Kick-off memo: engine hoist

Independent garages and serious home mechanics need to lift engines out of cars without a fixed overhead crane. We want a rolling engine hoist crane that one person can push and work by hand, with no mains or air supply. Plan for 3,000 a year.

**Lifting**
- Reach is measured level, from the top of the mast to the hook at mid-lift. Carry 1,000 kg at 800 mm or more and 250 kg at 1,050 mm or more, with graded steps between.
- With the full tonne, the hook must travel from 500 mm or lower to 1,700 mm or higher. At the 250 kg reach it must come down to 300 mm.
- Hand force: 350 N at most. Full lift: 160 strokes or turns of the handle at most.
- Lowering: no faster than 0.5 m/s with a full load, however the control is handled.
- All wheels stay on a level floor with any rated load.
- 1.5 times the rated load must leave no yielding in the frame.

**Size**
- The part that goes under a car must pass beneath 200 mm.
- At work: within 1,800 x 1,100 mm of floor.
- Stored: within 900 x 900 mm of floor and 1,600 mm high, with nothing taken off and left loose.
- Mass: 95 kg at most.

**Surroundings**
Unheated workshops, 0 to 40 °C, concrete floors, damp, spilt oil and fuel.

**Cost and making**
Aim for a works cost of EUR 250, lifting gear included. We are a steel fabricator with a small machine shop. Our lathe takes 500 mm between centres, and we can't hone long bores. There is no money for press tools.

## Design

**What the tonne does to the frame**

The hard case is 1,000 kg at the shortest reach. The longer reaches carry less, and their moments about the hinge are smaller too. The 1.5 times test decides the wall thicknesses, and the 95 kg limit keeps me from simply thickening everything. I use S355 (355 MPa yield) for the frame's main members.

A fixed arm with a chain block is the first alternative. Its arm must stand above the 1,700 mm hook height, so it breaks the 1,600 mm storage height unless the mast folds as well. A boom that swings up from a lower hinge needs no tall mast. It also hangs down for storage.

**Where the post stands**

An upright post at the back is simple. At the brief's 800 mm reach its foot takes 9,810 N x 800 mm = 7.85 kNm. A 69.85 mm square tube with a 5 mm wall has a modulus of 25.2 cm³, so that is 311 MPa, and 467 MPa in the test. It fails.

I lean the post back 17° instead, with its foot 186 mm ahead of the rear tube and its hinge 142 mm behind it. The load then hangs at most 623 mm ahead of the post at the jack brackets' lower edge: 242 MPa, but still 364 MPa in the test. An upright 50.8 mm strut behind the post closes a triangle and takes part of that moment.

The foot plate bolts to two cross tubes. With the load 756 mm ahead of the rear bolts, those two bolts share 9,810 x (756 - 186)/186 = 30 kN. Sleeves welded into the tubes keep the bolts from crushing them.

**Boom and reach**

The boom is 69.85 mm square with a 5.5 mm wall. A 57.15 mm extension slides inside it and is pinned in one of four holes, 88 mm apart, giving 894, 982, 1,070 and 1,158 mm for 1,000, 750, 500 and 250 kg. At the jack lugs the moment is 9,810 x 606 = 5.94 kNm. On 27.2 cm³ that is 219 MPa with the boom level, or 328 MPa in the test. A 5 mm wall would give 354 MPa, which leaves nothing.

A short heel raises the boom's axis 96 mm above the hinge. Without it, a straight boom would strike the floor of the post head before it was fully down.

**The jack**

A screw could push the boom, but an oil jack holds its load on a ball valve and lowers it through an orifice, so I choose oil. Its stroke is 480 mm, from 684.5 to 1,164.5 mm between eyes. That swings the boom from 49° below level to 63° above.

The jack pushes 288 mm along the boom from the hinge. A tonne needs 30 kN with the boom level and 39 kN with it right down. On a 34.925 mm bore (958 mm²) that is 32 and 41 MPa. I set the overload valve to 45 MPa.

The rod is 28.575 mm. If the whole extended jack were as slender as the rod, it would buckle at π² x 205,000 x 32,730/1,164² = 49 kN. The overload valve stops the pump at 43 kN.

Hand force and stroke count pull the pump bore opposite ways. With 12 mm, the worst force is 41 MPa x 113 mm² x 28/436 = 0.30 kN at the grip. Each 29 mm stroke raises the rod 3.5 mm, so the full lift takes 139 strokes. A 10 mm bore would need 200 strokes, and 14 mm would need about 400 N.

A pressed-in valve seat with a 0.8 mm orifice limits lowering.

**Legs that fold and go under a car**

Fixed legs long enough to stand beyond the hook can't fit a 900 mm square. Removable legs would be left loose. So each leg turns on an M16 bolt between two plates, and one 18 mm pin locks it either level or upright.

The casters are 115 mm high and the leg tube 66.7 mm, which makes 182 mm. A wheel 20 mm larger would break the 200 mm limit.

The legs splay 12.5°, which puts the front casters 816 mm apart. Parallel legs from the same hinges would leave only 286 mm.

At the front, each wheel carries about 2.9 kN. The leg bends most at its pin: 2.9 kN x 1,083 mm on 16.5 cm³ is about 190 MPa, or 285 MPa in the test. A base angle lies 0.6 mm below the legs, so a hanging leg rests there and frees its pin. Folded, the base stands on its rear casters and two feet.

**Making it for the money**

The cost aim and the lack of press tools decide the frame: sawn tube, drilled in jigs, with laser-cut plates, MIG welded in fixtures and coated. The rear tube, front tube and legs share one section. Only the post head is bent, from flat bar.

The jack's base is sand-cast ductile iron with at least 2° of draft, and eye, pump boss and valve bosses come in one piece. Its oil passages are straight drillings, and plugs shut the mouths of the suction and pressure lines.

The machine shop's limits shape the rest:
- The cylinder is bought as honed tube and threaded, held through the spindle.
- The reservoir is 499 mm long, to go between centres.
- The rod is bought hard-chromed. Its end face, pilot bore and neck are ground, true to its flank.

I also buy casters, chain, hook, balls, seals, lock pins and bolts. The seals that meet oil are mostly nitrile. The piston cup is polyurethane.

**Putting it together**

1. Weld and coat the base, post, boom and push bar. Stencil the ratings on the boom.
2. Fit plugs, seats, balls and valves to the jack's base, then drive in the release screw's stop pin.
3. Slide rod and piston into the cylinder from its foot, so that the cup passes no hole. Screw the cylinder in, add the reservoir and tighten the top nut.
4. Fit the pump, fill, bleed, and set the overload valve on a test rig.
5. Fit casters and legs, bolt on the post, then hang jack and boom.
6. Add extension, chain, hook, push bar and handle.

**Check against the brief**

- Reach: met, 894 mm at 1,000 kg and 1,158 mm at 250 kg, with two steps between.
- Hook height: met, 452 to 1,908 mm with the tonne, and about 253 mm at the longest reach.
- Hand force: 0.30 kN before seal friction. To be tested.
- Strokes: 139 by volume. To be tested.
- Lowering: estimated at 0.3 m/s with the boom level and 0.45 m/s right down. To be tested.
- Stability: met. The hook stays between 186 and 1,019 mm ahead of the rear tube, and the front wheels touch at 1,263 mm or beyond.
- 1.5 times load: **missed locally**. The weld toes at the boom lugs and jack brackets yield, as do the heel's inner corner and the rear tube's walls round the sleeves. With the boom right down, I estimate 440 MPa at the lugs' toes under one tonne, so they yield there even at the rated load. The foot plate beside the rear bolts may yield in the test too. I estimate about 1 mm of set at the hook. A saddle plate under the lugs would ease the worst place. I left it out to save a piece and its welds, but it must go in, with another under the jack brackets and stiffening at the heel's corner, the rear tube's sleeves and the foot plate. Each has to be worked out to stay below 355 MPa in the test, within the 10 kg of mass left.
- Under the car: met, 182 mm. The hinge plates are higher, at 228 mm, and stay outside.
- Working floor: met, about 1,610 x 960 mm with the boom up and the casters swung out.
- Storage: met, within about 760 x 775 mm and 1,430 mm high, with nothing loose.
- Mass: met as drawn, 84.9 kg. The stiffening still has to be added to that.
- One-person pushing: to be tested.
- Surroundings: coating and oil-proof seals are chosen for them. To be tested.
- Cost: not costed. Parts and hours must be priced at 3,000 a year, against the EUR 250, before release. Shared tube sections, laser-cut plates and bought honed tube serve it.

Other risks remain. The overload valve guards the jack, not the boom: with the boom level it still lifts about 1.4 tonnes at the first hole, so the user must keep to each hole's rating. At the 250 kg hole it is still 1.4 x 894/1,158 = 1.1 tonnes. Where the extension leaves the boom, that is 10.8 kN x 395 mm on 11.7 cm³, or about 365 MPa, enough to bend it. So each hole's rating is to be stencilled beside it on the boom, in oil-proof white paint, which the model doesn't show yet. Paint can't stop an overload, so this stays open: the extension needs a thicker wall, worked out to stay below 355 MPa at the valve's setting. Only the oil holds the load. Taken out under load, the release screw would let oil jet at the user, so a 3 mm spring pin, driven through the jack's base beside a neck in the screw, stops it at two turns. The empty boom sinks slowly, in about a minute, and may need a pull on the chain from the very top.

The model that follows doesn't have the stiffer frame yet, and that holds up its release.

design.py (build123d, millimetres) builds the pieces and their assembly, and ends with product, the parts list, where each made piece names the folder of its shop programs. Its other words: bodies: what moves as one, the first standing still; joins: how the copies of a body hold; joints: a tree, each at 0 in the pose drawn; stops: copies that meet at the end of a range; loops: pins that close a linkage; followers: pushed along until they touch; springs: their two ends; order: each copy with the way it comes from, and how far; show: about six seconds of the product at work; bends: pressed aside as the other moves; carries: the load of its use; yearly: how many are made in a year; spec: the ratings, loads, sizes and flows of such a product. Part 1 of 2:

FILE: design.py
"""Folding shop crane, 1 tonne, with its long-ram jack."""
from math import asin, atan2, cos, degrees, radians, sin, sqrt, tan

from build123d import *


NEAR, FAR = SIDES = (-1, 1)
INCH = 25.4
THIN, PLATE, THICK = 3.04, 6.35, 9.53  # stock plate
LOCK_HOLE, M16_HOLE, EYE_HOLE, M14_HOLE, M8_HOLE = 18.5, 16.5, 17, 14.5, 9
TUBE_R, VENT = 6, 10  # corner of the square tubes
LEG_PIN_L, BOOM_PIN_L, CLIP_AT = 95, 85, 8  # ISO 2341 B 18 mm pins
BUSH_D, BUSH_WALL, SPACER_HOLE = 0.875 * INCH, 2.8, 22.5  # sleeves on the bolts
PIVOT_BOLT_L, BOOM_BOLT_L, JACK_BOLT_L, ROD_BOLT_L, CHAIN_BOLT_L = 120, 130, 95, 90, 95  # each plain shank spans both its plates
M16_WASHER, M14_WASHER = 3, 2.5  # ISO 7089

# Base and legs
BASE, BASE_WALL, REAR_L = 2.625 * INCH, 3.4, 740
CASTER_H, WHEEL_D, TRAIL, CASTER_IN = 115, 89, 25, 55
CASTER_HOLES, CASTER_T = (88, 32), 3  # narrow top plate of a hoist caster
BASE_Z, BASE_TOP = CASTER_H + BASE / 2, CASTER_H + BASE
LEG_X, LEG_Y, SPLAY, LEG_L, LEG_TAIL = 92, 143, 12.5, 1280, 30
LEG_GAP, LOCK, STORE = BASE + 2, 142, 52  # working and storage holes, from the pivot
HINGE_L, HINGE_LOW, HINGE_HIGH, HINGE_NOSE, HINGE_BACK, ANGLE_SEAT = 240, 44, 80, 51, 35, 48
ANGLE, ANGLE_X, ANGLE_L, ANGLE_TOP = 2 * INCH, 278, 470, CASTER_H - 0.6  # a hanging leg lies on the angle, and frees its pin
FOOT_W, FOOT_L, FOOT_Y, FOOT_Z = 0.75 * INCH, 70, 215, 74

# Post
POST, POST_WALL, POST_L, POST_X, LEAN = 2.75 * INCH, 5, 1122, 186, 17
STRUT, STRUT_WALL, STRUT_TIP = 2 * INCH, 3, 5
STRUT_X, POST_Z, POST_BOLT_Y = (STRUT - BASE) / 2, BASE_TOP + THICK, 54
STRUT_L = (POST_X - POST / 2 / cos(radians(LEAN)) - STRUT_X) / tan(radians(LEAN))
STRUT_TOP = STRUT_L + STRUT / 2 / tan(radians(LEAN)) - STRUT_TIP
HEAD_W, HEAD_H, HEAD_GAP, HEAD_R, PIVOT_UP = 3.25 * INCH, 102, 71, 8, 77
BRACKET_AT, BRACKET_OUT, BRACKET_R, BRACKET_L, BRACKET_GAP = 261, 60, 20, 100, 38
BAR_AT, BAR_L, BAR_SCREWS, BAR_PLATE = 972, 394, (-33, 33), (38, 92)
NUT_PLATE_W = INCH
HANDLE_D, HANDLE_L, HANDLE_WALL, ROUND_WALL, SLEEVE_D = 13 / 16 * INCH, 500, 3, 2, INCH
NOTCH_W, NOTCH_L = 5, 8  # the handle's end turns the release screw
HOLDER_X, HOLDER_Z, HOLDER_L, HOLDER_LEAN = 161, 248, 112, 11
GRIP_D, GRIP_L, GRIP_END, GRIP_BORE = 25, 82, 3, 19.8

# Boom, measured along it from the pivot
LIFT, HEEL_ANGLE, HEEL_L, HEEL_TAIL, BOOM_END, BOOM_WALL = 6.6, 68, 104, 32, 763, 5.5
BOOM_X, BOOM_Z = HEEL_L * cos(radians(HEEL_ANGLE)), HEEL_L * sin(radians(HEEL_ANGLE))
SETTING_PITCH = 88
SETTINGS = [410 + i * SETTING_PITCH for i in range(4)]  # 1000, 750, 500 and 250 kg
LUG_AT, LUG_DROP, LUG_W, LUG_R, LUG_GAP = 288, 38, 86, 25, 30
EXT, EXT_WALL, EXT_L, EXT_HOLE = 2.25 * INCH, 3.4, 650, 118
PINNED = SETTINGS[2]
CHAIN_X, CHAIN_DROP = EXT_L - 48, 15
SLOT_W, SLOT_L = 36, 116  # chain slot
LINKS, LINK_PITCH, LINK_IN, WIRE, HOOK_PIN = 6, 31, 14.7, 10, 12  # 3/8 in chain, grade 43

# Jack, measured along it from the foot bolt
# A tonne on the hook takes 32 MPa with the boom level, and 41 MPa with it right down
STROKE, SOLE, DECK, SPIGOT_H, FLOOR = 480, 31, 66, 6, 57
BODY_R, EYE_R, EYE_W, DRAFT = 41, 20, 36, 2
CYL_D, CYL_BORE, CYL_L, CYL_THREAD, CYL_NECK = 1.75 * INCH, 1.375 * INCH, 521, 42, 20  # M42 x 1.5
CYL_VENT, CYL_VENT_Z = 2, CYL_L - 23  # above the cup's highest place; at full stroke the piston meets the nut and the overload valve opens
GASKET_D, GASKET_BORE, GASKET_T, GASKET_SEAT = 40, 22, 1.52, (40.4, 1)  # the seat centres it
SHELL_D, SHELL_L, FILLER_D, FILLER_Z = 2.75 * INCH, 499, 8, 450
SHELL_RING, SHELL_GAP = (64.77, 2.51), 2  # bore and side of an AS568-145 square ring; each end of the reservoir squeezes one by 20%
SPIGOT_D, GROOVE_W, RELIEF = 65, 3.15, (42.6, 3.15)
NUT_FLOOR, NUT_SIDE, DOME_H, DOME_R, COLLAR_D, NUT_H, NUT_AF = 10.5, 11, 30, 29, 52, 40, 41
ROD_D, ROD_L, ROD_EYE, ROD_BORE = 1.125 * INCH, 605, 20, 28.7
ROD_NECK, ROD_NECK_L = 27.7, 32  # ring and wiper pass the eye without touching it
ROD_GROOVE, WIPER_GROOVE, WIPER_THROAT = (33, 18), (34.9, 31), 31.5  # diameter and height; the O-ring is squeezed 12%
PISTON_D, PISTON_L, STUD_D, STUD_L, CUP_ROOT, CUP_AT, CUP_W = 34.7, 41, 16, 28, 27, 5, 7
PILOT_BORE, PILOT_D, PILOT_L = 18, 17.96, 6  # centres the piston on the rod
PEG_D, PEG_L, PEG_R = 4, 6, 8  # holes for a face spanner
CLOSED = FLOOR + GASKET_T + PISTON_L + ROD_L - ROD_EYE
PUMP_X, PUMP_FLOOR, PUMP_FRONT, WASHER_T = 52, 51, 69, 1.5
BARREL_D, BARREL_L, BARREL_FLOOR, BARREL_AF, FLATS_L, BARREL_NOSE, BARREL_THREAD = 22, 58, 4, 19, 10, (20, 5), 17  # M22 x 1.5
PUMP_BORE, PLUNGER_D, PLUNGER_GROOVE, PLUNGER_RING, BACK_UP_T = 12, 11.95, (8.7, 4), 5, 1.4  # the groove takes an O-ring and its back-up ring
ARM, ANCHOR_Z, LINK_L, LINK_R, PUMP_DOWN, PUMP_UP = 28, 54, 80, 8, 33.2, 30  # down, the ears land on the barrel
PUMP_Z, BARREL_Z = ANCHOR_Z + LINK_L, PUMP_FLOOR + WASHER_T
SOCKET_L, SOCKET_UP, SOCKET_BACK, EAR_GAP, EAR_R, EAR_TAIL = 70, 26, 24, 12.6, 8, 28
PLUNGER_EYE = EAR_R + BARREL_L - BARREL_FLOOR - 1
LINK_GAP, PIN_D, PIN_HOLE = EAR_GAP + 2 * THIN + 0.8, 6.9, 7.3
PIN_HEAD, PIN_GROOVE, PIN_TIP = (10, 2), (5, 0.8), 1.7  # groove for a DIN 6799 5 clip
LINK_GRIP, EAR_GRIP = LINK_GAP + 2 * THIN + 0.4, LINK_GAP - 0.1
FOLD = PUMP_UP + degrees(asin(ARM * (1 - cos(radians(PUMP_UP))) / LINK_L))  # socket against links, handle up
STOP = Vector(EAR_TAIL, -EAR_R - PIN_D / 2).rotate(Axis.Z, -FOLD)  # from the knuckle to the pin that the ears' tails then meet
LINE_Y, LINE_Z, PORT_R, VALVE_Y, OUTLET_X, SEAT_D, POCKET_D = 6, 41, 26.5, 4.5, 9.5, 3.5, 6.5
LINE_D, PLUG_D, PLUG_L, PLUG_SUNK = 6.3, 7, 7.5, 1  # an expander plug shuts each line
INLET_L, OUTLET_L = 4, 4.6  # depth of the balls' pockets
# Release and overload valve each have a pressed-in seat; its orifice lets a tonne down at about 0.3 m/s
VALVE_SEAT_Y, VALVE_SEAT_D, VALVE_SEAT_L, VALVE_SEAT_NOSE, VALVE_SEAT_HOLE, ORIFICE, FEED_D = 17, 6.55, 7, (6.2, 1), (2, 5), 0.8, 5.5
CONE_D, CONE_ANGLE = 4, 140  # the seat's cone leads a ball that lies off centre onto the edge of its hole
CONE_H = (CONE_D - VALVE_SEAT_HOLE[0]) / 2 / tan(radians(CONE_ANGLE / 2))
RELEASE_Z, RELEASE_FACE, RELEASE_END, RELEASE_BORE = 47, 52, 22, 8
STEM_TIP, STEM_D, STEM_GROOVE, STEM_THREAD, STEM_L, STEM_PIN = (5, 7), 7.9, (5.6, 9, 2), (21, 34), 46, 42
STEM_M, RELEASE_TAP, CROSS_HOLE, CROSS_PIN_L = 10, 13.5, 4, 24  # M10 x 1; ISO 8752 spring pin
STOP_PIN_D, STOP_PIN_L, STOP_PIN_Y, STOP_PIN_Z = 3, 24, 38.2, RELEASE_Z - 3.9  # crosses the base beside the stem's neck
STEM_Y = VALVE_SEAT_Y + sqrt(5**2 - VALVE_SEAT_HOLE[0] ** 2) / 2 - CONE_H + 2.5  # the stem's tip, with the valve shut
STEM_NECK = (4.5, STOP_PIN_Y - STOP_PIN_D / 2 - 2 - STEM_Y, 6.5)  # after two turns its shoulder meets the stop pin
OVER_X, OVER_FACE, OVER_END, OVER_BORE, OVER_SCREW_L = 17, 57, 18, 8.5, 8
SEAT_DISC, SEAT_STUB, DIMPLE = (7.6, 2.5), (4.6, 3), 4
SPRING_D, SPRING_WIRE, SPRING_L, SPRING_FREE = 8, 1.5, 17, 22.3  # 142 N; on the test rig its screw is set to open at 45 MPa
POINT = tan(radians(31))  # depth of a drill's cone over its radius

# Oil passages of the valve base: mouth, way, diameter, depth, (thread, pitch, depth).
# The overload screw and its cap are set in locking thread sealant
DOWN, BACK, TOP = (0, 0, -1), (-1, 0, 0), DECK + SPIGOT_H
SUCTION_X, VENT_Y = sqrt(PORT_R**2 - LINE_Y**2), sqrt(PORT_R**2 - OVER_X**2)
RELEASE_PORT, OVER_PORT = ((0, -RELEASE_FACE, RELEASE_Z), (0, 1, 0)), ((OVER_X, OVER_FACE, LINE_Z), (0, -1, 0))
LINE_PORTS = [((PUMP_FRONT, side * LINE_Y, LINE_Z), BACK) for side in SIDES]
VALVE_SEAT_END = VALVE_SEAT_Y - VALVE_SEAT_L + 0.1  # the seat's nose lands on the drill's cone
PASSAGES = [
    (*LINE_PORTS[0], LINE_D, PUMP_FRONT - SUCTION_X + 1, None),  # suction line
    (*LINE_PORTS[1], LINE_D, PUMP_FRONT - OUTLET_X + 1, None),  # pressure line
    (*RELEASE_PORT, STEM_M - 1, RELEASE_TAP + 2, (STEM_M, 1, RELEASE_TAP)),  # release thread
    (*RELEASE_PORT, FEED_D, RELEASE_FACE - 6, None),
    (*OVER_PORT, OVER_BORE, OVER_FACE - OVER_END, (10, 1.5, 26)),  # overload valve
    (*OVER_PORT, FEED_D, OVER_FACE - LINE_Y - 0.5, None),
    ((SUCTION_X, -LINE_Y, TOP), DOWN, 4, TOP - LINE_Z, None),  # reservoir to suction line
    ((0, -PORT_R, TOP), DOWN, 4, TOP - RELEASE_Z, None),  # release to reservoir
    ((OVER_X, VENT_Y, TOP), DOWN, 4, TOP - LINE_Z, None),  # overload to reservoir
    ((PUMP_X, -VALVE_Y, PUMP_FLOOR), DOWN, POCKET_D, INLET_L, None),  # inlet ball
    ((PUMP_X, VALVE_Y, PUMP_FLOOR), DOWN, SEAT_D, PUMP_FLOOR - LINE_Z, None),  # pump to pressure line
    ((OUTLET_X, VALVE_Y, FLOOR), DOWN, POCKET_D, OUTLET_L, None),  # outlet ball
    ((0, -7, FLOOR), DOWN, SEAT_D, FLOOR - RELEASE_Z, None),  # cylinder to release
]
REAMED = [
    *[(*port, PLUG_D, PLUG_SUNK + PLUG_L + 0.5) for port in LINE_PORTS],
    (*RELEASE_PORT, RELEASE_BORE, RELEASE_FACE - RELEASE_END),  # the stem's ring runs here
    (*RELEASE_PORT, POCKET_D, RELEASE_FACE - VALVE_SEAT_END),
    (*OVER_PORT, POCKET_D, OVER_FACE - VALVE_SEAT_END),
    ((PUMP_X, -VALVE_Y, PUMP_FLOOR), DOWN, SEAT_D, PUMP_FLOOR - LINE_Z),  # inlet and outlet seat, coined with a ball
    ((OUTLET_X, VALVE_Y, FLOOR), DOWN, SEAT_D, FLOOR - LINE_Z),
]
ROD_END = [(ROD_D, ROD_L - ROD_NECK_L - 3), (ROD_NECK, ROD_L - ROD_NECK_L), (ROD_NECK, ROD_L)]
ROD_TAP = ((0, 0, 0), (0, 0, 1), 14, STUD_L + 9, (STUD_D, 2, STUD_L + 4))
ROD_PILOT = ((0, 0, 0), (0, 0, 1), PILOT_BORE - 0.5, PILOT_L + 2)
PEGS = [((side * PEG_R, 0, 0), (0, 0, 1), PEG_D, PEG_L) for side in SIDES]
LOW = (Align.CENTER, Align.CENTER, Align.MIN)


def square_tube(size, wall, x0, x1, start=0, end=0, holes=(), bores=()):
    """Along x, its ends slanted about y; holes (x, z, d) run along y, bores (x, y, d) along z."""
    with BuildPart() as tube:
        with BuildSketch(Plane.YZ.offset(x0 - 2 * size)):
            RectangleRounded(size, size, TUBE_R)
            RectangleRounded(size - 2 * wall, size - 2 * wall, TUBE_R - wall, mode=Mode.SUBTRACT)
        extrude(amount=x1 - x0 + 4 * size)
        split(bisect_by=Plane((x0, 0, 0), z_dir=(1, 0, -tan(radians(start)))))
        split(bisect_by=Plane((x1, 0, 0), z_dir=(-1, 0, tan(radians(end)))))
        for x, z, d in holes:
            with Locations(Location((x, 0, z), (90, 0, 0))):
                Hole(d / 2)
        for x, y, d in bores:
            with Locations((x, y, 0)):
                Hole(d / 2)
    return tube.part


def round_tube(d, length, wall=ROUND_WALL):
    with BuildPart() as tube:
        Cylinder(d / 2, length, align=LOW)
        Hole(d / 2 - wall)
    return tube.part


def turned(*outline):
    """A piece revolved about z from (diameter, z) points."""
    with BuildPart() as piece:
        with BuildSketch(Plane.XZ):
            Polygon(*[(d / 2, z) for d, z in outline], align=None)
        revolve(axis=Axis.Z)
    return piece.part


def ring(d, bore, z, width):
    return turned((bore, z), (d, z), (d, z + width), (bore, z + width))


def drilled(mouth, way, d, depth, thread=None):
    """The room that a drill and its tap leave."""
    major, _, length = thread or (d, 0, 1)
    outline = dict.fromkeys([(0, 0), (major, 0), (major, length), (d, length), (d, depth), (0, depth + POINT * d / 2)])
    return Plane(mouth, z_dir=way).location * turned(*outline)


def flat(thickness, corners, holes):
    """A plate from corners (x, y, radius) and holes (x, y, d)."""
    with BuildPart() as plate:
        with BuildSketch() as face:
            with BuildLine():
                Polyline(*[c[:2] for c in corners], close=True)
            make_face()
            for x, y, r in corners:
                fillet(face.vertices().sort_by_distance((x, y, 0))[0], r)
            for x, y, d in holes:
                with Locations((x, y)):
                    Circle(d / 2, mode=Mode.SUBTRACT)
        extrude(amount=thickness, dir=(0, 0, 1))
    return plate.part


def caster_holes(x):
    return [(x + i * CASTER_HOLES[0] / 2, j * CASTER_HOLES[1] / 2) for i in SIDES for j in SIDES]


def with_caster_holes(tube, places):
    with BuildPart() as piece:
        add(tube)
        with Locations(*[(x, y, -BASE / 2) for at in places for x, y in caster_holes(at)]):
            Cylinder(M8_HOLE / 2, 4 * BASE_WALL, mode=Mode.SUBTRACT)
    return piece.part


def with_spacer_holes(tube, top):
    with BuildPart() as piece:
        add(tube)
        with Locations(top.offset(BASE / 2)), Locations(*[bore[:2] for bore in POST_BORES]):
            Hole(SPACER_HOLE / 2, 2 * BASE_WALL)
    return piece.part


def to_plate_face(y):
    """How far the rear tube lies behind the leg's pivot, along a face y outboard of the leg's middle."""
    return (LEG_X - BASE / 2) / cos(radians(SPLAY)) - y * tan(radians(SPLAY))


POST_BORES = [(side * POST_BOLT_Y, 0, M14_HOLE) for side in SIDES]
REAR_CASTERS = [side * (REAR_L / 2 - CASTER_IN) for side in SIDES]
LEG_HOLES = [(0, 0, M16_HOLE), (STORE, 0, LOCK_HOLE), (LOCK, 0, LOCK_HOLE)]
FRONT_L = 2 * (LEG_Y + (POST_X - LEG_X) * tan(radians(SPLAY)) - (LEG_GAP / 2 + PLATE) / cos(radians(SPLAY)))
BOOM_HOLES = [(x - BOOM_X, 0, LOCK_HOLE) for x in SETTINGS]
EXT_HOLES = [(EXT_HOLE, 0, LOCK_HOLE), (CHAIN_X, -CHAIN_DROP, M14_HOLE)]


def make_rear_tube():
    tube = square_tube(BASE, BASE_WALL, -REAR_L / 2, REAR_L / 2, bores=POST_BORES)
    return with_caster_holes(with_spacer_holes(tube, Plane.XY), REAR_CASTERS)


def make_front_tube():  # carries the post's foot
    return with_spacer_holes(square_tube(BASE, BASE_WALL, -FRONT_L / 2, FRONT_L / 2, -SPLAY, SPLAY, holes=POST_BORES), Plane.XZ.reverse())


def make_spacer():  # keeps a post bolt from crushing its cross tube
    return round_tube(BUSH_D, BASE - BASE_WALL, BUSH_WALL)


def make_leg():
    return with_caster_holes(square_tube(BASE, BASE_WALL, -LEG_TAIL, LEG_L, holes=LEG_HOLES), [LEG_L - CASTER_IN])


def hinge_plate(y):
    back, seat = -to_plate_face(y), ANGLE_TOP - BASE_Z
    front = back + HINGE_L
    corners = [(back, -HINGE_LOW, 2), (front - ANGLE_SEAT, -HINGE_LOW, 2), (front - ANGLE_SEAT, seat, 3), (front, seat, 2),  # seat for the angle
               (front, HINGE_NOSE, 3), (38, HINGE_HIGH, 60), (-8, HINGE_HIGH - 3, 25), (back, HINGE_BACK, 3)]
    return flat(PLATE, corners, [(0, 0, M16_HOLE), (LOCK, 0, LOCK_HOLE), (0, STORE, LOCK_HOLE)])


def make_outer_plate():
    return hinge_plate(LEG_GAP / 2 + PLATE)


def make_inner_plate():
    return hinge_plate(-LEG_GAP / 2)


def make_base_angle():
    with BuildPart() as angle:
        with BuildSketch(Plane.YZ):
            Polygon((0, 0), (ANGLE, 0), (ANGLE, PLATE), (PLATE, PLATE), (PLATE, ANGLE), (0, ANGLE), align=None)
        extrude(amount=ANGLE_L / 2, both=True)
    return angle.part


def make_foot():  # takes the base's weight when the legs are folded
    with BuildPart() as foot:
        with BuildSketch(Plane.XZ):
            Polygon((THICK / 2, -THICK / 2), (FOOT_L, -THICK / 2), (FOOT_L, THICK / 2), (-THICK / 2, THICK / 2), align=None)
        extrude(amount=FOOT_W / 2, both=True)
    return foot.part


def make_foot_plate():
    back, front, half = -BASE / 2 - 6, POST_X + 46, POST_BOLT_Y + 22
    holes = [(x, side * POST_BOLT_Y, M14_HOLE) for x in (0, POST_X) for side in SIDES] + [(STRUT_X, 0, VENT), (POST_X, 0, VENT)]
    return flat(THICK, [(back, -half, 8), (front, -half, 8), (front, half, 8), (back, half, 8)], holes)


def make_post():
    with BuildPart() as post:
        add(square_tube(POST, POST_WALL, 0, POST_L, LEAN, LEAN))
        with Locations(*[(BAR_AT + x, 0, POST / 2) for x in (0, *BAR_SCREWS)]):
            Hole(M8_HOLE / 2, 2 * POST_WALL)  # the middle one takes the nut plate's plug weld
    return post.part


def make_strut():
    with BuildPart() as strut:
        add(square_tube(STRUT, STRUT_WALL, 0, STRUT_L, end=90 - LEAN))
        split(bisect_by=Plane.YZ.offset(STRUT_TOP), keep=Keep.BOTTOM)
    return strut.part


def make_post_head():
    with BuildPart() as head:
        with BuildSketch(Plane.YZ) as section:
            Rectangle(HEAD_GAP + 2 * PLATE, HEAD_H, align=(Align.CENTER, Align.MIN))
            fillet(section.vertices().group_by(Axis.Y)[0], HEAD_R + PLATE)
            with Locations((0, PLATE)):
                RectangleRounded(HEAD_GAP, 2 * HEAD_H, HEAD_R, align=(Align.CENTER, Align.MIN), mode=Mode.SUBTRACT)
        extrude(amount=HEAD_W / 2, both=True)
        with Locations(Location((0, 0, PIVOT_UP), (90, 0, 0))):
            Hole(EYE_HOLE / 2)
    return head.part


def eye_plate(radius, root):
    """A lug: the hull of its eye and the two ends of its welded edge."""
    with BuildPart() as lug:
        with BuildSketch():
            with BuildLine():
                ends = []
                for (x, y), turn in zip(root, SIDES):
                    angle = atan2(y, x) + turn * atan2(sqrt(x * x + y * y - radius**2), radius)
                    ends.append(Vector(radius * cos(angle), radius * sin(angle)))
                Polyline(ends[0], *root, ends[1])
                ThreePointArc(ends[1], -(Vector(root[0]) + Vector(root[1])).normalized() * radius, ends[0])
            make_face()
            Circle(EYE_HOLE / 2, mode=Mode.SUBTRACT)
        extrude(amount=THICK, dir=(0, 0, 1))
    return lug.part


def make_jack_bracket():
    return eye_plate(BRACKET_R, [(-BRACKET_OUT, BRACKET_R), (-BRACKET_OUT, BRACKET_R - BRACKET_L)])


def make_boom_lug():
    return eye_plate(LUG_R, [(LUG_W / 2, LUG_DROP), (-LUG_W / 2, LUG_DROP)])


def make_holder():
    return round_tube(SLEEVE_D, HOLDER_L)

def make_holder_floor():  # the stowed handle stands on it
    return round_tube(SLEEVE_D - 2, THIN, (SLEEVE_D - 2 - VENT) / 2)


def make_bar_plate():
    x, y = BAR_PLATE[1] / 2, BAR_PLATE[0] / 2
    return flat(PLATE, [(-x, -y, 5), (x, -y, 5), (x, y, 5), (-x, y, 5)], [(at, 0, M8_HOLE) for at in BAR_SCREWS])


def make_nut_plate():  # inside the post, tapped M8
    with BuildPart() as plate:
        Box(BAR_PLATE[1], NUT_PLATE_W, THICK)
        with Locations(*[(x, 0) for x in BAR_SCREWS]):
            Hole(4)
    return plate.part


def make_push_bar():
    return round_tube(HANDLE_D, BAR_L)


def make_handle():
    with BuildPart() as handle:
        add(round_tube(HANDLE_D, HANDLE_L, HANDLE_WALL))
        Box(NOTCH_W, HANDLE_D + 2, NOTCH_L, align=LOW, mode=Mode.SUBTRACT)
    return handle.part

def make_grip():
    with BuildPart() as grip:
        with Locations((0, 0, GRIP_END - GRIP_L)):
            Cylinder(GRIP_D / 2, GRIP_L, align=LOW)
        fillet(grip.edges().sort_by(Axis.Z)[-1], 4)
        Cylinder(GRIP_BORE / 2, GRIP_L, rotation=(180, 0, 0), align=LOW, mode=Mode.SUBTRACT)
    return grip.part


def make_heel():
    return square_tube(POST, BOOM_WALL, -HEEL_TAIL, HEEL_L, end=HEEL_ANGLE / 2, holes=[(0, 0, SPACER_HOLE)])


def make_pivot_sleeve():  # welded through the heel; greased, it turns on the bolt's shank with its whole length
    return round_tube(BUSH_D, POST, BUSH_WALL)


def make_boom():
    return square_tube(POST, BOOM_WALL, 0, BOOM_END - BOOM_X, start=-HEEL_ANGLE / 2, holes=BOOM_HOLES)


def make_extension():
    with BuildPart() as extension:
        add(square_tube(EXT, EXT_WALL, 0, EXT_L, holes=EXT_HOLES))
        with BuildSketch(Plane.XY.offset(-EXT / 2)), Locations((EXT_L, 0)):
            SlotOverall(2 * SLOT_L, SLOT_W)
        extrude(amount=2 * EXT_WALL, mode=Mode.SUBTRACT)
    return extension.part


def valve_casting(top):
    """The valve base up to its deck; the mould parts at the sole."""
    along_x, along_y = (Align.MIN, Align.CENTER), (Align.CENTER, Align.MIN)
    with BuildPart() as casting:
        with BuildSketch(Plane.XY.offset(SOLE)) as plan:
            Circle(BODY_R)
            Rectangle(PUMP_FRONT, 34, align=along_x)  # pump boss
            with Locations((PUMP_X, 0)):
                Rectangle(LINK_GAP - 1, ARM + 11, align=along_y)  # rib for the links
            with Locations((OVER_X, 0)):
                Rectangle(24, OVER_FACE, align=along_y)  # overload boss
            fillet([v for v in plan.vertices() if v.X > 0], 2.5)
        extrude(amount=top - SOLE, taper=DRAFT)
        with BuildPart():  # release boss
            with BuildSketch(Plane.XZ) as boss:
                with Locations((0, SOLE)):
                    Trapezoid(30, RELEASE_Z + 13 - SOLE, 90 - DRAFT, align=along_y)
                fillet(boss.vertices().group_by(Axis.Y)[-1], 14)
            extrude(amount=RELEASE_FACE + 1)
            split(bisect_by=Plane((0, -RELEASE_FACE, SOLE), z_dir=(0, 1, -tan(radians(DRAFT)))))
        with BuildPart():  # eye
            with BuildSketch(Plane.XZ) as eye:
                with Locations((0, SOLE)):
                    Trapezoid(2 * EYE_R + 6, SOLE + EYE_R, 85, rotation=180, align=along_y)
                fillet(eye.vertices().group_by(Axis.Y)[0], EYE_R - 0.5)
            extrude(amount=EYE_W / 2, both=True)
            for side in SIDES:
                split(bisect_by=Plane((0, side * EYE_W / 2, SOLE), z_dir=(0, -side, tan(radians(DRAFT)))))
        fillet([edge for edge in casting.edges() if edge.is_interior], 2.5)
        with BuildSketch(Plane.XY.offset(SOLE)), Locations((OVER_X + 5, 0)):  # flange
            RectangleRounded(PUMP_FRONT - OVER_X - 1, 2 * BODY_R + 4, 6, align=along_x)
        extrude(amount=5, taper=DRAFT)
        fillet([edge for edge in casting.edges().filter_by_position(Axis.Z, SOLE + 4, SOLE + 6) if edge.is_interior], 2)
        with BuildSketch(Plane.XY.offset(SOLE + 4)), Locations((PUMP_X + 7, -25)):  # gusset
            RectangleRounded(16, 31, 2)
        with BuildSketch(Plane.XY.offset(DECK - 3)), Locations((PUMP_X + 7, -12)):
            RectangleRounded(12, 6, 2)
        loft()
        fillet([edge for edge in casting.edges() if edge.is_interior and edge.center().X > PUMP_X - 7], 1.5)
    return casting.part


def make_valve_base():
    with BuildPart() as base:
        add(valve_casting(DECK))
        with Locations((0, 0, DECK)):
            Cylinder(SPIGOT_D / 2, SPIGOT_H, align=LOW)
        chamfer(base.edges().group_by(Axis.Z)[-1], 0.8)
        seat, seat_h = GASKET_SEAT
        add(ring(seat, 0, FLOOR, seat_h), mode=Mode.SUBTRACT)
        add(ring(CYL_THREAD, 0, FLOOR + seat_h, TOP - FLOOR), mode=Mode.SUBTRACT)
        add(ring(RELIEF[0], 0, FLOOR + seat_h, RELIEF[1]), mode=Mode.SUBTRACT)
        with Locations((PUMP_X, 0, DECK)):
            CounterBoreHole((BARREL_D - 1.5) / 2, BARREL_D / 2, DECK - PUMP_FLOOR - 2.5, DECK - PUMP_FLOOR)
        for passage in PASSAGES + REAMED:
            add(drilled(*passage), mode=Mode.SUBTRACT)
        with Locations(Location((PUMP_X, ARM, ANCHOR_Z), (0, 90, 0))):
            Cylinder(PIN_HOLE / 2, LINK_GAP, mode=Mode.SUBTRACT)
        with Locations(Location((0, -STOP_PIN_Y, STOP_PIN_Z), (0, 90, 0))):
            Cylinder(STOP_PIN_D / 2, 40, mode=Mode.SUBTRACT)
        Cylinder(EYE_HOLE / 2, EYE_W, rotation=(90, 0, 0), mode=Mode.SUBTRACT)
    return base.part


def make_gasket():  # seals the cylinder's foot and keeps the outlet ball in
    return ring(GASKET_D, GASKET_BORE, 0, GASKET_T)


def make_valve_seat():  # the ball lies in the cone of the face at z = 0
    (nose, nose_l), (bore, depth) = VALVE_SEAT_NOSE, VALVE_SEAT_HOLE
    with BuildPart() as seat:
        add(turned((ORIFICE, 0), (VALVE_SEAT_D, 0), (VALVE_SEAT_D, nose_l - VALVE_SEAT_L), (nose, -VALVE_SEAT_L), (ORIFICE, -VALVE_SEAT_L)))
        add(drilled((0, 0, 0), DOWN, bore, depth), mode=Mode.SUBTRACT)
        add(turned((0, 0), (CONE_D, 0), (bore, -CONE_H), (0, -CONE_H)), mode=Mode.SUBTRACT)
    return seat.part


def make_cylinder():  # from honed tube, bore H8; its foot is set in thread locker
    end = [(CYL_BORE, 2), (CYL_BORE + 1.4, 0), (CYL_THREAD - 2, 0), (CYL_THREAD, 1), (CYL_THREAD, CYL_NECK), (CYL_D, CYL_NECK)]
    with BuildPart() as cylinder:
        add(turned(*end, *[(d, CYL_L - z) for d, z in reversed(end)]))
        with Locations(Location((CYL_D / 2, 0, CYL_VENT_Z), (0, 90, 0))):
            Hole(CYL_VENT / 2, CYL_D / 2)
    return cylinder.part


def make_reservoir():  # holds 0.8 l of oil, of which the full stroke takes 0.46
    with BuildPart() as shell:
        add(round_tube(SHELL_D, SHELL_L))
        with Locations(Location((0, SHELL_D / 2, FILLER_Z), (-90, 0, 0))):
            Hole(FILLER_D / 2, 3 * ROUND_WALL)  # filler
    return shell.part


def make_top_nut():
    """It lands on the cylinder's end, so 280 Nm on its hexagon drive the cylinder down on the gasket."""
    with BuildPart() as nut:
        with BuildSketch(Plane.XZ):
            with BuildLine():
                Polyline((COLLAR_D / 2, DOME_H), (COLLAR_D / 2, NUT_H), (ROD_BORE / 2, NUT_H), (ROD_BORE / 2, NUT_FLOOR),
                         (CYL_THREAD / 2, NUT_FLOOR), (CYL_THREAD / 2, -SPIGOT_H), (SPIGOT_D / 2 - 0.8, -SPIGOT_H),
                         (SPIGOT_D / 2, 0.8 - SPIGOT_H), (SPIGOT_D / 2, 0), (SHELL_D / 2, 0), (SHELL_D / 2, NUT_SIDE))
                RadiusArc((SHELL_D / 2, NUT_SIDE), (COLLAR_D / 2, DOME_H), -DOME_R)
            make_face()
        revolve(axis=Axis.Z)
        add(ring(RELIEF[0], 0, NUT_FLOOR - RELIEF[1], RELIEF[1]), mode=Mode.SUBTRACT)
        for d, z in (ROD_GROOVE, WIPER_GROOVE):
            add(ring(d, 0, z, GROOVE_W), mode=Mode.SUBTRACT)
        add(ring(WIPER_THROAT, 0, WIPER_GROOVE[1], NUT_H), mode=Mode.SUBTRACT)
        with BuildSketch(Plane.XY.offset(DOME_H)):
            Circle(COLLAR_D)
            RegularPolygon(NUT_AF / 2, 6, major_radius=False, mode=Mode.SUBTRACT)
        extrude(amount=NUT_H - DOME_H, mode=Mode.SUBTRACT)
    return nut.part


def make_rod():  # from ground and hard-chromed bar
    with BuildPart() as rod:
        add(turned((0, 0), (ROD_D, 0), *ROD_END, (0, ROD_L)))
        add(drilled(*ROD_TAP), mode=Mode.SUBTRACT)
        add(drilled(*ROD_PILOT), mode=Mode.SUBTRACT)
        add(turned((0, 0), (PILOT_BORE + 1.2, 0), (PILOT_BORE, 0.6), (PILOT_BORE, PILOT_L + 1), (0, PILOT_L + 1)), mode=Mode.SUBTRACT)
        with Locations(Location((0, 0, ROD_L - ROD_EYE), (90, 0, 0))):
            Hole(EYE_HOLE / 2)
    return rod.part


def make_piston():  # screwed into the rod with thread locker
    pilot, top = PISTON_L + PILOT_L, PISTON_L + STUD_L
    with BuildPart() as piston:
        add(turned((0, 0), (PISTON_D - 2, 0), (PISTON_D, 2.5), (PISTON_D, PISTON_L - 0.5), (PISTON_D - 1, PISTON_L), (PILOT_D, PISTON_L),
                   (PILOT_D, pilot), (STUD_D, pilot), (STUD_D, top - 1.5), (STUD_D - 3, top), (0, top)))
        add(ring(PISTON_D + 1, CUP_ROOT, CUP_AT, CUP_W), mode=Mode.SUBTRACT)
        add(ring(STUD_D + 1, STUD_D - 3, pilot, 4), mode=Mode.SUBTRACT)  # thread relief
        for peg in PEGS:
            add(drilled(*peg), mode=Mode.SUBTRACT)
    return piston.part


def make_barrel():  # its floor keeps the inlet ball in; its plain nose passes the tap's lead and beds the washer
    nose, nose_l = BARREL_NOSE
    with BuildPart() as barrel:
        add(turned((SEAT_D, 0), (nose, 0), (nose, nose_l), (BARREL_D, nose_l + 1), (BARREL_D, BARREL_L - 0.5), (BARREL_D - 1, BARREL_L),
                   (PUMP_BORE + 1, BARREL_L), (PUMP_BORE, BARREL_L - 1.5), (PUMP_BORE, BARREL_FLOOR + 1),
                   (PUMP_BORE - 0.2, BARREL_FLOOR + 1), (PUMP_BORE - 0.2, BARREL_FLOOR), (SEAT_D, BARREL_FLOOR)))
        with Locations(*[(0, side * (BARREL_AF + 4) / 2, BARREL_L - FLATS_L) for side in SIDES]):
            Box(BARREL_D, 4, FLATS_L, align=LOW, mode=Mode.SUBTRACT)  # spanner flats
    return barrel.part


def make_plunger():
    top = PLUNGER_EYE + LINK_R
    with BuildPart() as plunger:
        add(turned((0, 0), (PLUNGER_D - 3, 0), (PLUNGER_D, 1.5), (PLUNGER_D, top - 0.5), (PLUNGER_D - 1, top), (0, top)))
        add(ring(PUMP_BORE, PLUNGER_GROOVE[0], PLUNGER_RING, PLUNGER_GROOVE[1]), mode=Mode.SUBTRACT)
        with Locations(Location((0, 0, PLUNGER_EYE), (0, 90, 0))):
            Hole(PIN_HOLE / 2)
    return plunger.part


def make_socket():
    return round_tube(SLEEVE_D, SOCKET_L)


def make_socket_ear():  # its horn behind the socket stops the handle
    top = SOCKET_UP - sqrt(SLEEVE_D**2 - EAR_GAP**2) / 2
    tail, horn = ARM + EAR_TAIL + 6, ARM + SOCKET_BACK + 2
    corners = [(-EAR_R, -EAR_R, EAR_R), (tail, -EAR_R, 2), (tail, SOCKET_UP - 2, 4), (horn, SOCKET_UP - 2, 1.5), (horn, top, 1.5), (-EAR_R, top, 1.5)]
    return flat(THIN, corners, [(0, 0, PIN_HOLE), (ARM, 0, PIN_HOLE)])


def make_link():  # its third pin stops the socket at the top of the stroke
    x, y, top, r = STOP.X, LINK_L + STOP.Y, LINK_L + LINK_R, LINK_R - 1
    corners = [(-LINK_R, -LINK_R, r), (r, -LINK_R, r), (x + LINK_R + 3, y, r), (r, top, r), (-LINK_R, top, r)]
    return flat(THIN, corners, [(0, 0, PIN_HOLE), (0, LINK_L, PIN_HOLE), (x, y, PIN_HOLE)])


def pump_pin(grip):
    (head, head_h), (root, width) = PIN_HEAD, PIN_GROOVE
    tip = grip + width + PIN_TIP
    with BuildPart() as pin:
        add(turned((0, -head_h), (head, -head_h), (head, 0), (PIN_D, 0), (PIN_D, tip - 0.5), (PIN_D - 1, tip), (0, tip)))
        add(ring(head, root, grip, width), mode=Mode.SUBTRACT)
    return pin.part


def make_link_pin():
    return pump_pin(LINK_GRIP)


def make_plunger_pin():
    return pump_pin(EAR_GRIP)


def make_release_screw():
    (tip, tip_l), (start, end) = STEM_TIP, STEM_THREAD
    with BuildPart() as screw:
        add(turned((0, 0), (tip, 0), (tip, tip_l - 1), (STEM_D, tip_l + 0.5), (STEM_D, start - 1), (STEM_M, start),
                   (STEM_M, STEM_L), (0, STEM_L)))
        for root, at, width in (STEM_GROOVE, STEM_NECK):
            add(ring(STEM_M, root, at, width), mode=Mode.SUBTRACT)
        with Locations(Location((0, 0, STEM_PIN), (0, 90, 0))):
            Hole(CROSS_HOLE / 2)
    return screw.part


def make_spring_seat():  # centres the overload ball
    (disc, disc_l), (stub, stub_l) = SEAT_DISC, SEAT_STUB
    return turned((0, POINT * DIMPLE / 2), (DIMPLE, 0), (disc, 0), (disc, disc_l), (stub, disc_l), (stub, disc_l + stub_l), (0, disc_l + stub_l))


def make_overload_spring():
    return round_tube(SPRING_D, SPRING_L, SPRING_WIRE)


def make_filler_plug():
    neck = FILLER_D + 0.8
    return turned((0, 3), (12, 3), (14, 2), (14, 0), (neck, 0), (neck, -2.4), (10, -3), (7, -6), (4, -6), (4, 0), (0, 0))


# Bought parts
HEXAGONS = {8: (13, 5.3, 6.8), 14: (21, 8.8, 12.8), 16: (24, 10, 14.8)}  # across flats, head, nut


def hexagon(d, height):
    flats = HEXAGONS[d][0]
    with BuildPart() as head:
        with BuildSketch():
            RegularPolygon(flats / 2, 6, major_radius=False)
        extrude(amount=height)
        add(turned((0, 0), (2 * flats, 0), (1.2 * flats, height - flats / 12), (flats - 0.5, height), (0, height)), mode=Mode.INTERSECT)
    return head.part


def make_bolt(d, length):
    with BuildPart() as bolt:
        add(hexagon(d, HEXAGONS[d][1]))
        add(turned((0, 0), (0, -length), (d - 1.2, -length), (d, 0.6 - length), (d, 0)))
    return bolt.part


def make_nut(d):  # with its nylon collar
    flats, _, height = HEXAGONS[d]
    with BuildPart() as nut:
        add(hexagon(d, height))
        Cylinder(0.45 * flats, height + 0.3 * d, align=LOW)
        Hole(d / 2)
    return nut.part


def make_set_screw(d, length):
    return turned((0, 0), (0, -length), (d - 1.2, -length), (d, 0.6 - length), (d, 0))


def make_clevis_pin(length):  # ISO 2341 B, 18 mm
    with BuildPart() as pin:
        add(turned((0, -length), (14.5, -length), (18, 3 - length), (18, 0), (28, 0), (28, 3.4), (24.8, 5), (0, 5)))
        with Locations(Location((0, 0, CLIP_AT - length), (90, 0, 0))):
            Hole(2.5)
    return pin.part


def make_r_clip():
    with BuildPart() as clip:
        with BuildLine() as wire:
            FilletPolyline((0, -23), (0, 44), (15, 44), (15, 28), (5.2, 12.7), (13, 0), (5.7, -11.6), (10.5, -21), radius=4.6)
        with BuildSketch(Plane(wire.line @ 0, z_dir=wire.line % 0)):
            Circle(2)
        sweep()
    return clip.part


def make_e_clip():
    with BuildPart() as clip:
        add(ring(11, 5, 0, 0.7))
        Box(6, 4.1, 2, align=(Align.MIN, Align.CENTER, Align.CENTER), mode=Mode.SUBTRACT)
    return clip.part


def make_line_plug():  # a ball driven into a sleeve, drawn as set
    with BuildPart() as plug:
        add(turned((0, -PLUG_L), (PLUG_D - 1, -PLUG_L), (PLUG_D + 0.03, 1 - PLUG_L), (PLUG_D + 0.03, 0), (5.4, 0), (5.4, -3.4), (0, -3.4)))
        with Locations((0, 0, -3.4)):
            Sphere(3)
    return plug.part


def make_o_ring(bore, cord):  # nitrile
    return Torus((bore + cord) / 2, cord / 2)


def make_shell_ring():  # about its middle plane
    bore, side = SHELL_RING
    return ring(bore + 2 * side, bore, -side / 2, side)


def make_back_up_ring():  # its scarf cut closes under pressure
    with BuildPart() as back_up:
        add(ring(PUMP_BORE, PLUNGER_GROOVE[0], -BACK_UP_T, BACK_UP_T))
        with Locations(Location((PUMP_BORE / 2, 0, -BACK_UP_T / 2), (30, 0, 0))):
            Box(5, 5, 0.2, mode=Mode.SUBTRACT)
    return back_up.part


def make_wiper():  # only its thin lip touches the rod
    d = WIPER_GROOVE[0]
    return turned((29.6, 0), (d, 0), (d, GROOVE_W), (31.3, GROOVE_W), (29.4, 6), (ROD_D - 0.2, 6), (29.6, 2.5))


def make_cup_seal():
    return turned((CUP_ROOT, 6), (CUP_ROOT, 2), (CUP_ROOT - 0.5, 0), (29.5, 0), (31, 2.5), (32.5, 0), (35.6, 0), (34.8, 3), (34.8, 6))


def make_chain():
    with BuildPart() as link:
        with BuildSketch(Plane.XZ, mode=Mode.PRIVATE) as outline:
            SlotOverall(LINK_PITCH + WIRE - 0.2, LINK_IN + WIRE, rotation=90)
        path = outline.sketch.wire()
        with BuildSketch(Plane(path @ 0, z_dir=path % 0)):
            Circle(WIRE / 2)
        sweep(path=path)
    with BuildPart() as chain:
        with Locations(*[Location((0, 0, -i * LINK_PITCH), (0, 0, 90 * (i % 2))) for i in range(LINKS)]):
            add(link.part)
    return chain.part


def make_hook():
    spine = [(0, -17, 9), (5, -34, 9), (19, -55, 9.5), (26, -80, 10), (18, -99, 10), (0, -106, 10), (-19, -98, 9), (-28, -80, 7), (-29, -62, 4)]
    with BuildPart() as hook:
        path = Edge.make_spline([Vector(x, 0, z) for x, z, _ in spine])
        for x, z, r in spine:
            with BuildSketch(Plane((x, 0, z), x_dir=(0, 1, 0), z_dir=path.tangent_at(Vector(x, 0, z)))):
                Circle(r)
        loft()
        with BuildSketch(Plane.YZ), Locations((0, -8)):  # clevis
            SlotOverall(40, 23, rotation=90)
        extrude(amount=15, both=True)
        Box(WIRE + 2, 24, 35, mode=Mode.SUBTRACT)
        Cylinder(HOOK_PIN / 2, 36, rotation=(0, 90, 0))
    return hook.part


def make_latch():
    with BuildPart() as latch:
        with BuildSketch(Plane.XZ), Locations((0, -16)):
            SlotCenterToCenter(32, 3, rotation=90)
        extrude(amount=5, both=True)
    return latch.part

def make_caster_plate():
    with BuildPart() as plate:
        with BuildSketch():
            RectangleRounded(CASTER_HOLES[0] + 18, CASTER_HOLES[1] + 20, 8)
            with Locations(*caster_holes(0)):
                Circle(M8_HOLE / 2, mode=Mode.SUBTRACT)
        extrude(amount=-CASTER_T)
        add(turned((0, -21), (30, -21), (30, -17.1), (14, -17.1), (14, -11.9), (44, -11.9), (48, -9), (44, -CASTER_T), (0, -CASTER_T)))
    return plate.part


AXLE, PEDAL = (-TRAIL, 0, WHEEL_D / 2 - CASTER_H), (19, 0, -27)


def make_caster_fork():
    with BuildPart() as fork:
        with BuildSketch(Plane.XZ) as leg:
            Polygon((-TRAIL - 10, -12), (-TRAIL - 10, AXLE[2] - 11), (4 - TRAIL, AXLE[2] - 11), (28, -26), (28, -12), align=None)
            fillet(leg.vertices(), 6)
        extrude(amount=22, both=True)
        with Locations((0, 0, -17 - WHEEL_D / 2)):
            Box(WHEEL_D, 36, WHEEL_D, mode=Mode.SUBTRACT)
        Hole(7.1)
        with Locations(Location(AXLE, (90, 0, 0))):
            Cylinder(5, 54)
        with BuildSketch(Plane.XZ.offset(22), Plane.XZ.offset(-28)), Locations(AXLE[::2]):
            RegularPolygon(8, 6)
        extrude(amount=6)
    return fork.part


def make_wheel():
    with BuildPart() as wheel:
        Cylinder(WHEEL_D / 2, 32)
        fillet(wheel.edges().filter_by(GeomType.CIRCLE), 4)
        for z in (5, -17):
            add(ring(WHEEL_D - 18, 24, z, 12), mode=Mode.SUBTRACT)
        Cylinder(12, 35.6)
        Hole(5.1)
        with PolarLocations(24, 6):
            Hole(5)
    return wheel.part

def make_pedal():
    with BuildPart() as pedal:
        with BuildSketch(Plane.XZ):
            Polygon((-3, 3), (-3, -20), (1, -20), (1, 3), (35, 3), (35, -15), (52, -15), (52, -12), (38, -12), (38, 6), (-3, 6), align=None)
        extrude(amount=9, both=True)
        Cylinder(3, 35.8, rotation=(90, 0, 0))
    return pedal.part


def facing(y, x=0, z=0):
    """For a bolt's head or a nut that bears on the side face at y."""
    return Location((x, y, z), (-90 if y > 0 else 90, 0, 0))


def cheek(side, gap, thickness):
    """For one of two upright plates with a gap between them."""
    return Location((0, (side * (gap + thickness) + thickness) / 2, 0), (90, 0, 0))


def seated(ball, hole, bore):
    """How far a ball on a drilled seat stands before the end of its bore."""
    return sqrt(ball**2 - hole**2) / 2 - POINT * (bore - hole) / 2


def at(place):
    return tuple(place.position)


def way(place, direction=(0, 0, 1)):
    return tuple((place * Pos(direction)).position - place.position)


LEGS = [Location((LEG_X, side * LEG_Y, BASE_Z), (0, 0, side * SPLAY)) for side in SIDES]
LEG_HALF, HEAD_HALF = LEG_GAP / 2 + PLATE, HEAD_GAP / 2 + PLATE
MAST = Location((POST_X, 0, POST_Z), (0, -LEAN, 0))
HEAD = Pos(at(MAST * Pos(0, 0, POST_L)))
PIVOT = HEAD * Pos(0, 0, PIVOT_UP)
BOOM = PIVOT * Rot(0, -LIFT, 0)
LUG = BOOM * Pos(LUG_AT, 0, BOOM_Z - POST / 2 - LUG_DROP)
BRACKET = MAST * Pos(POST / 2 + BRACKET_OUT, 0, BRACKET_AT)
BAR = MAST * Location((-POST / 2, 0, BAR_AT), (0, -90, 0))
BAR_ENDS = [BAR * facing(side * BAR_L / 2, z=PLATE + HANDLE_D / 2) for side in SIDES]
HOLDER = Location((HOLDER_X, -(POST + SLEEVE_D) / 2, HOLDER_Z), (0, -HOLDER_LEAN, 0))
SLIDE = BOOM * Pos(PINNED - EXT_HOLE, 0, BOOM_Z)
CHAIN_BOLT = SLIDE * Pos(CHAIN_X, 0, -CHAIN_DROP)
CHAIN = Pos(at(CHAIN_BOLT)) * Pos(0, 0, 7.1 - LINK_PITCH / 2)
HOOK = CHAIN * Pos(0, 0, HOOK_PIN / 2 + 0.1 - (LINKS - 0.5) * LINK_PITCH)
LATCH = HOOK * Location((-7.5, 0, -33), (0, 26, 0))
SPAN = LUG.position - BRACKET.position
JACK = Location(at(BRACKET), (0, degrees(atan2(SPAN.X, SPAN.Z)), 0))
OUT = SPAN.length - CLOSED
PISTON = JACK * Pos(0, 0, FLOOR + GASKET_T + OUT)
NUT = JACK * Pos(0, 0, FLOOR + GASKET_T + CYL_L - NUT_FLOOR)
SHELL = JACK * Pos(0, 0, DECK + SHELL_GAP)
PUMP = JACK * Location((PUMP_X, 0, PUMP_Z), (0, 0, 90))
ANCHOR, KNUCKLE = PUMP * Pos(ARM, 0, -LINK_L), PUMP * Pos(ARM, 0, 0)
PUMP_PINS = [(ANCHOR, LINK_GRIP), (KNUCKLE, LINK_GRIP), (KNUCKLE * Pos(STOP.X, 0, STOP.Y), LINK_GRIP), (PUMP, EAR_GRIP)]
INLET = JACK * Pos(PUMP_X, -VALVE_Y, PUMP_FLOOR - INLET_L + seated(5, SEAT_D, POCKET_D))
OUTLET = JACK * Pos(OUTLET_X, VALVE_Y, FLOOR - OUTLET_L + seated(5, SEAT_D, POCKET_D))
VALVE_SEATS = [JACK * facing(-VALVE_SEAT_Y, z=RELEASE_Z), JACK * facing(VALVE_SEAT_Y, OVER_X, LINE_Z)]
RELEASE, OVERLOAD = (seat * Pos(0, 0, sqrt(ball**2 - VALVE_SEAT_HOLE[0] ** 2) / 2 - CONE_H) for seat, ball in zip(VALVE_SEATS, (5, 4)))
STEM = RELEASE * Pos(0, 0, 2.5)
GLAND = PUMP * Pos(0, 0, PLUNGER_RING - PLUNGER_EYE)
SEAT = OVERLOAD * Pos(0, 0, 2 / cos(radians(31)) - POINT * DIMPLE / 2)
SPRING = SEAT * Pos(0, 0, SEAT_DISC[1])
CASTERS = [Location((0, y, CASTER_H), (0, 0, 90)) for y in REAR_CASTERS] + [leg * Pos(LEG_L - CASTER_IN, 0, -BASE / 2) for leg in LEGS]
FORKS = [caster * Rot(0, 0, turn) for caster, turn in zip(CASTERS, (0, -90, 0, 0))]
CASTER_BOLTS = [caster * Pos(x, y, 0) for caster in CASTERS for x, y in caster_holes(0)]
POST_BOLTS = [Pos(x, side * POST_BOLT_Y, 0) for x in (0, POST_X) for side in SIDES]
LOCK_PINS = [leg * facing(side * LEG_HALF, LOCK) for leg, side in zip(LEGS, SIDES)] + [BOOM * facing(-POST / 2, PINNED, BOOM_Z)]
CLIPS = [pin * Location((0, 0, CLIP_AT - length), (0, 0, turn))
         for pin, length, turn in zip(LOCK_PINS, (LEG_PIN_L, LEG_PIN_L, BOOM_PIN_L), (0, 180, 0))]
# The five M16 pivots, their lock nuts drawn up only snug: place, the head's side, half the width that the bolt spans
PIVOTS = [(LEGS[0], NEAR, LEG_HALF), (LEGS[1], FAR, LEG_HALF), (PIVOT, NEAR, HEAD_HALF),
          (BRACKET, NEAR, BRACKET_GAP / 2 + THICK), (LUG, NEAR, LUG_GAP / 2 + THICK)]
HEADS = [place * facing(side * half) for place, side, half in PIVOTS]
WASHERS = [place * facing(-side * half) for place, side, half in PIVOTS]
CHAIN_WASHERS = [CHAIN_BOLT * facing(EXT / 2 + i * M14_WASHER) for i in (0, 1)]  # they cover the shank's end
FLIP = Rot(180, 0, 0)

if __name__ == "__main__":
    assembly = Compound(children=[
        Location((0, 0, BASE_Z), (0, 0, 90)) * make_rear_tube(),  # Rear tube-1
        Location((POST_X, 0, BASE_Z), (0, 0, 90)) * Rot(90, 0, 0) * make_front_tube(),  # Front tube-1
        *[place * Pos(0, 0, CASTER_H + BASE_WALL) * make_spacer() for place in POST_BOLTS],  # Spacer
        *[leg * cheek(side, LEG_GAP, PLATE) * make_outer_plate() for leg, side in zip(LEGS, SIDES)],  # Outer plate
        *[leg * cheek(-side, LEG_GAP, PLATE) * make_inner_plate() for leg, side in zip(LEGS, SIDES)],  # Inner plate
        Location((ANGLE_X, 0, ANGLE_TOP), (0, 0, -90)) * FLIP * make_base_angle(),  # Base angle-1
        *[Location((ANGLE_X, side * FOOT_Y, FOOT_Z), (0, 45, 0)) * make_foot() for side in SIDES],  # Foot
        *[leg * make_leg() for leg in LEGS],  # Leg
        Pos(0, 0, BASE_TOP) * make_foot_plate(),  # Foot plate-1
        MAST * Rot(0, -90, 0) * make_post(),  # Post-1
        Location((STRUT_X, 0, POST_Z), (0, -90, 0)) * make_strut(),  # Strut-1
        HEAD * make_post_head(),  # Post head-1
        *[BRACKET * cheek(side, BRACKET_GAP, THICK) * make_jack_bracket() for side in SIDES],  # Jack bracket
        HOLDER * make_holder(),  # Holder-1
        HOLDER * Pos(0, 0, -THIN) * make_holder_floor(),  # Holder floor-1
        BAR * Pos(0, 0, -POST_WALL - THICK / 2) * make_nut_plate(),  # Nut plate-1
        BAR * make_bar_plate(),  # Bar plate-1
        BAR_ENDS[0] * FLIP * make_push_bar(),  # Push bar-1
        HOLDER * make_handle(),  # Handle-1
        *[end * make_grip() for end in BAR_ENDS + [HOLDER * Pos(0, 0, HANDLE_L)]],  # Grip
        BOOM * Rot(0, -HEEL_ANGLE, 0) * make_heel(),  # Heel-1
        PIVOT * facing(POST / 2) * FLIP * make_pivot_sleeve(),  # Pivot sleeve-1
        BOOM * Pos(BOOM_X, 0, BOOM_Z) * make_boom(),  # Boom-1
        *[LUG * cheek(side, LUG_GAP, THICK) * make_boom_lug() for side in SIDES],  # Boom lug
        SLIDE * make_extension(),  # Extension-1
        JACK * make_valve_base(),  # Valve base-1
        *[place * make_valve_seat() for place in VALVE_SEATS],  # Valve seat
        JACK * Pos(0, 0, FLOOR) * make_gasket(),  # Gasket-1
        JACK * Pos(0, 0, FLOOR + GASKET_T) * make_cylinder(),  # Cylinder-1
        SHELL * make_reservoir(),  # Reservoir-1
        SHELL * facing(SHELL_D / 2, z=FILLER_Z) * make_filler_plug(),  # Filler plug-1
        NUT * make_top_nut(),  # Top nut-1
        PISTON * make_piston(),  # Piston-1
        PISTON * Pos(0, 0, PISTON_L) * make_rod(),  # Rod-1
        JACK * Pos(PUMP_X, 0, BARREL_Z) * make_barrel(),  # Barrel-1
        JACK * Pos(PUMP_X, 0, PUMP_Z - PLUNGER_EYE) * make_plunger(),  # Plunger-1
        KNUCKLE * Location((SOCKET_BACK, 0, SOCKET_UP), (0, -90, 0)) * make_socket(),  # Socket-1
        *[PUMP * cheek(side, EAR_GAP, THIN) * make_socket_ear() for side in SIDES],  # Socket ear
        *[ANCHOR * cheek(side, LINK_GAP, THIN) * make_link() for side in SIDES],  # Link
        *[place * facing(-grip / 2) * FLIP * make_link_pin() for place, grip in PUMP_PINS[:3]],  # Link pin
        PUMP * facing(-EAR_GRIP / 2) * FLIP * make_plunger_pin(),  # Plunger pin-1
        *[place * facing(grip / 2 + 0.05) * Rot(0, 0, 180) * make_e_clip() for place, grip in PUMP_PINS],  # E-clip
        STEM * make_release_screw(),  # Release screw-1
        STEM * Location((-CROSS_PIN_L / 2, 0, STEM_PIN), (0, 90, 0)) * round_tube(CROSS_HOLE, CROSS_PIN_L, 0.8),  # Release pin-1
        JACK * Location((-STOP_PIN_L / 2, -STOP_PIN_Y, STOP_PIN_Z), (0, 90, 0)) * round_tube(STOP_PIN_D, STOP_PIN_L, 0.6),  # Stop pin-1
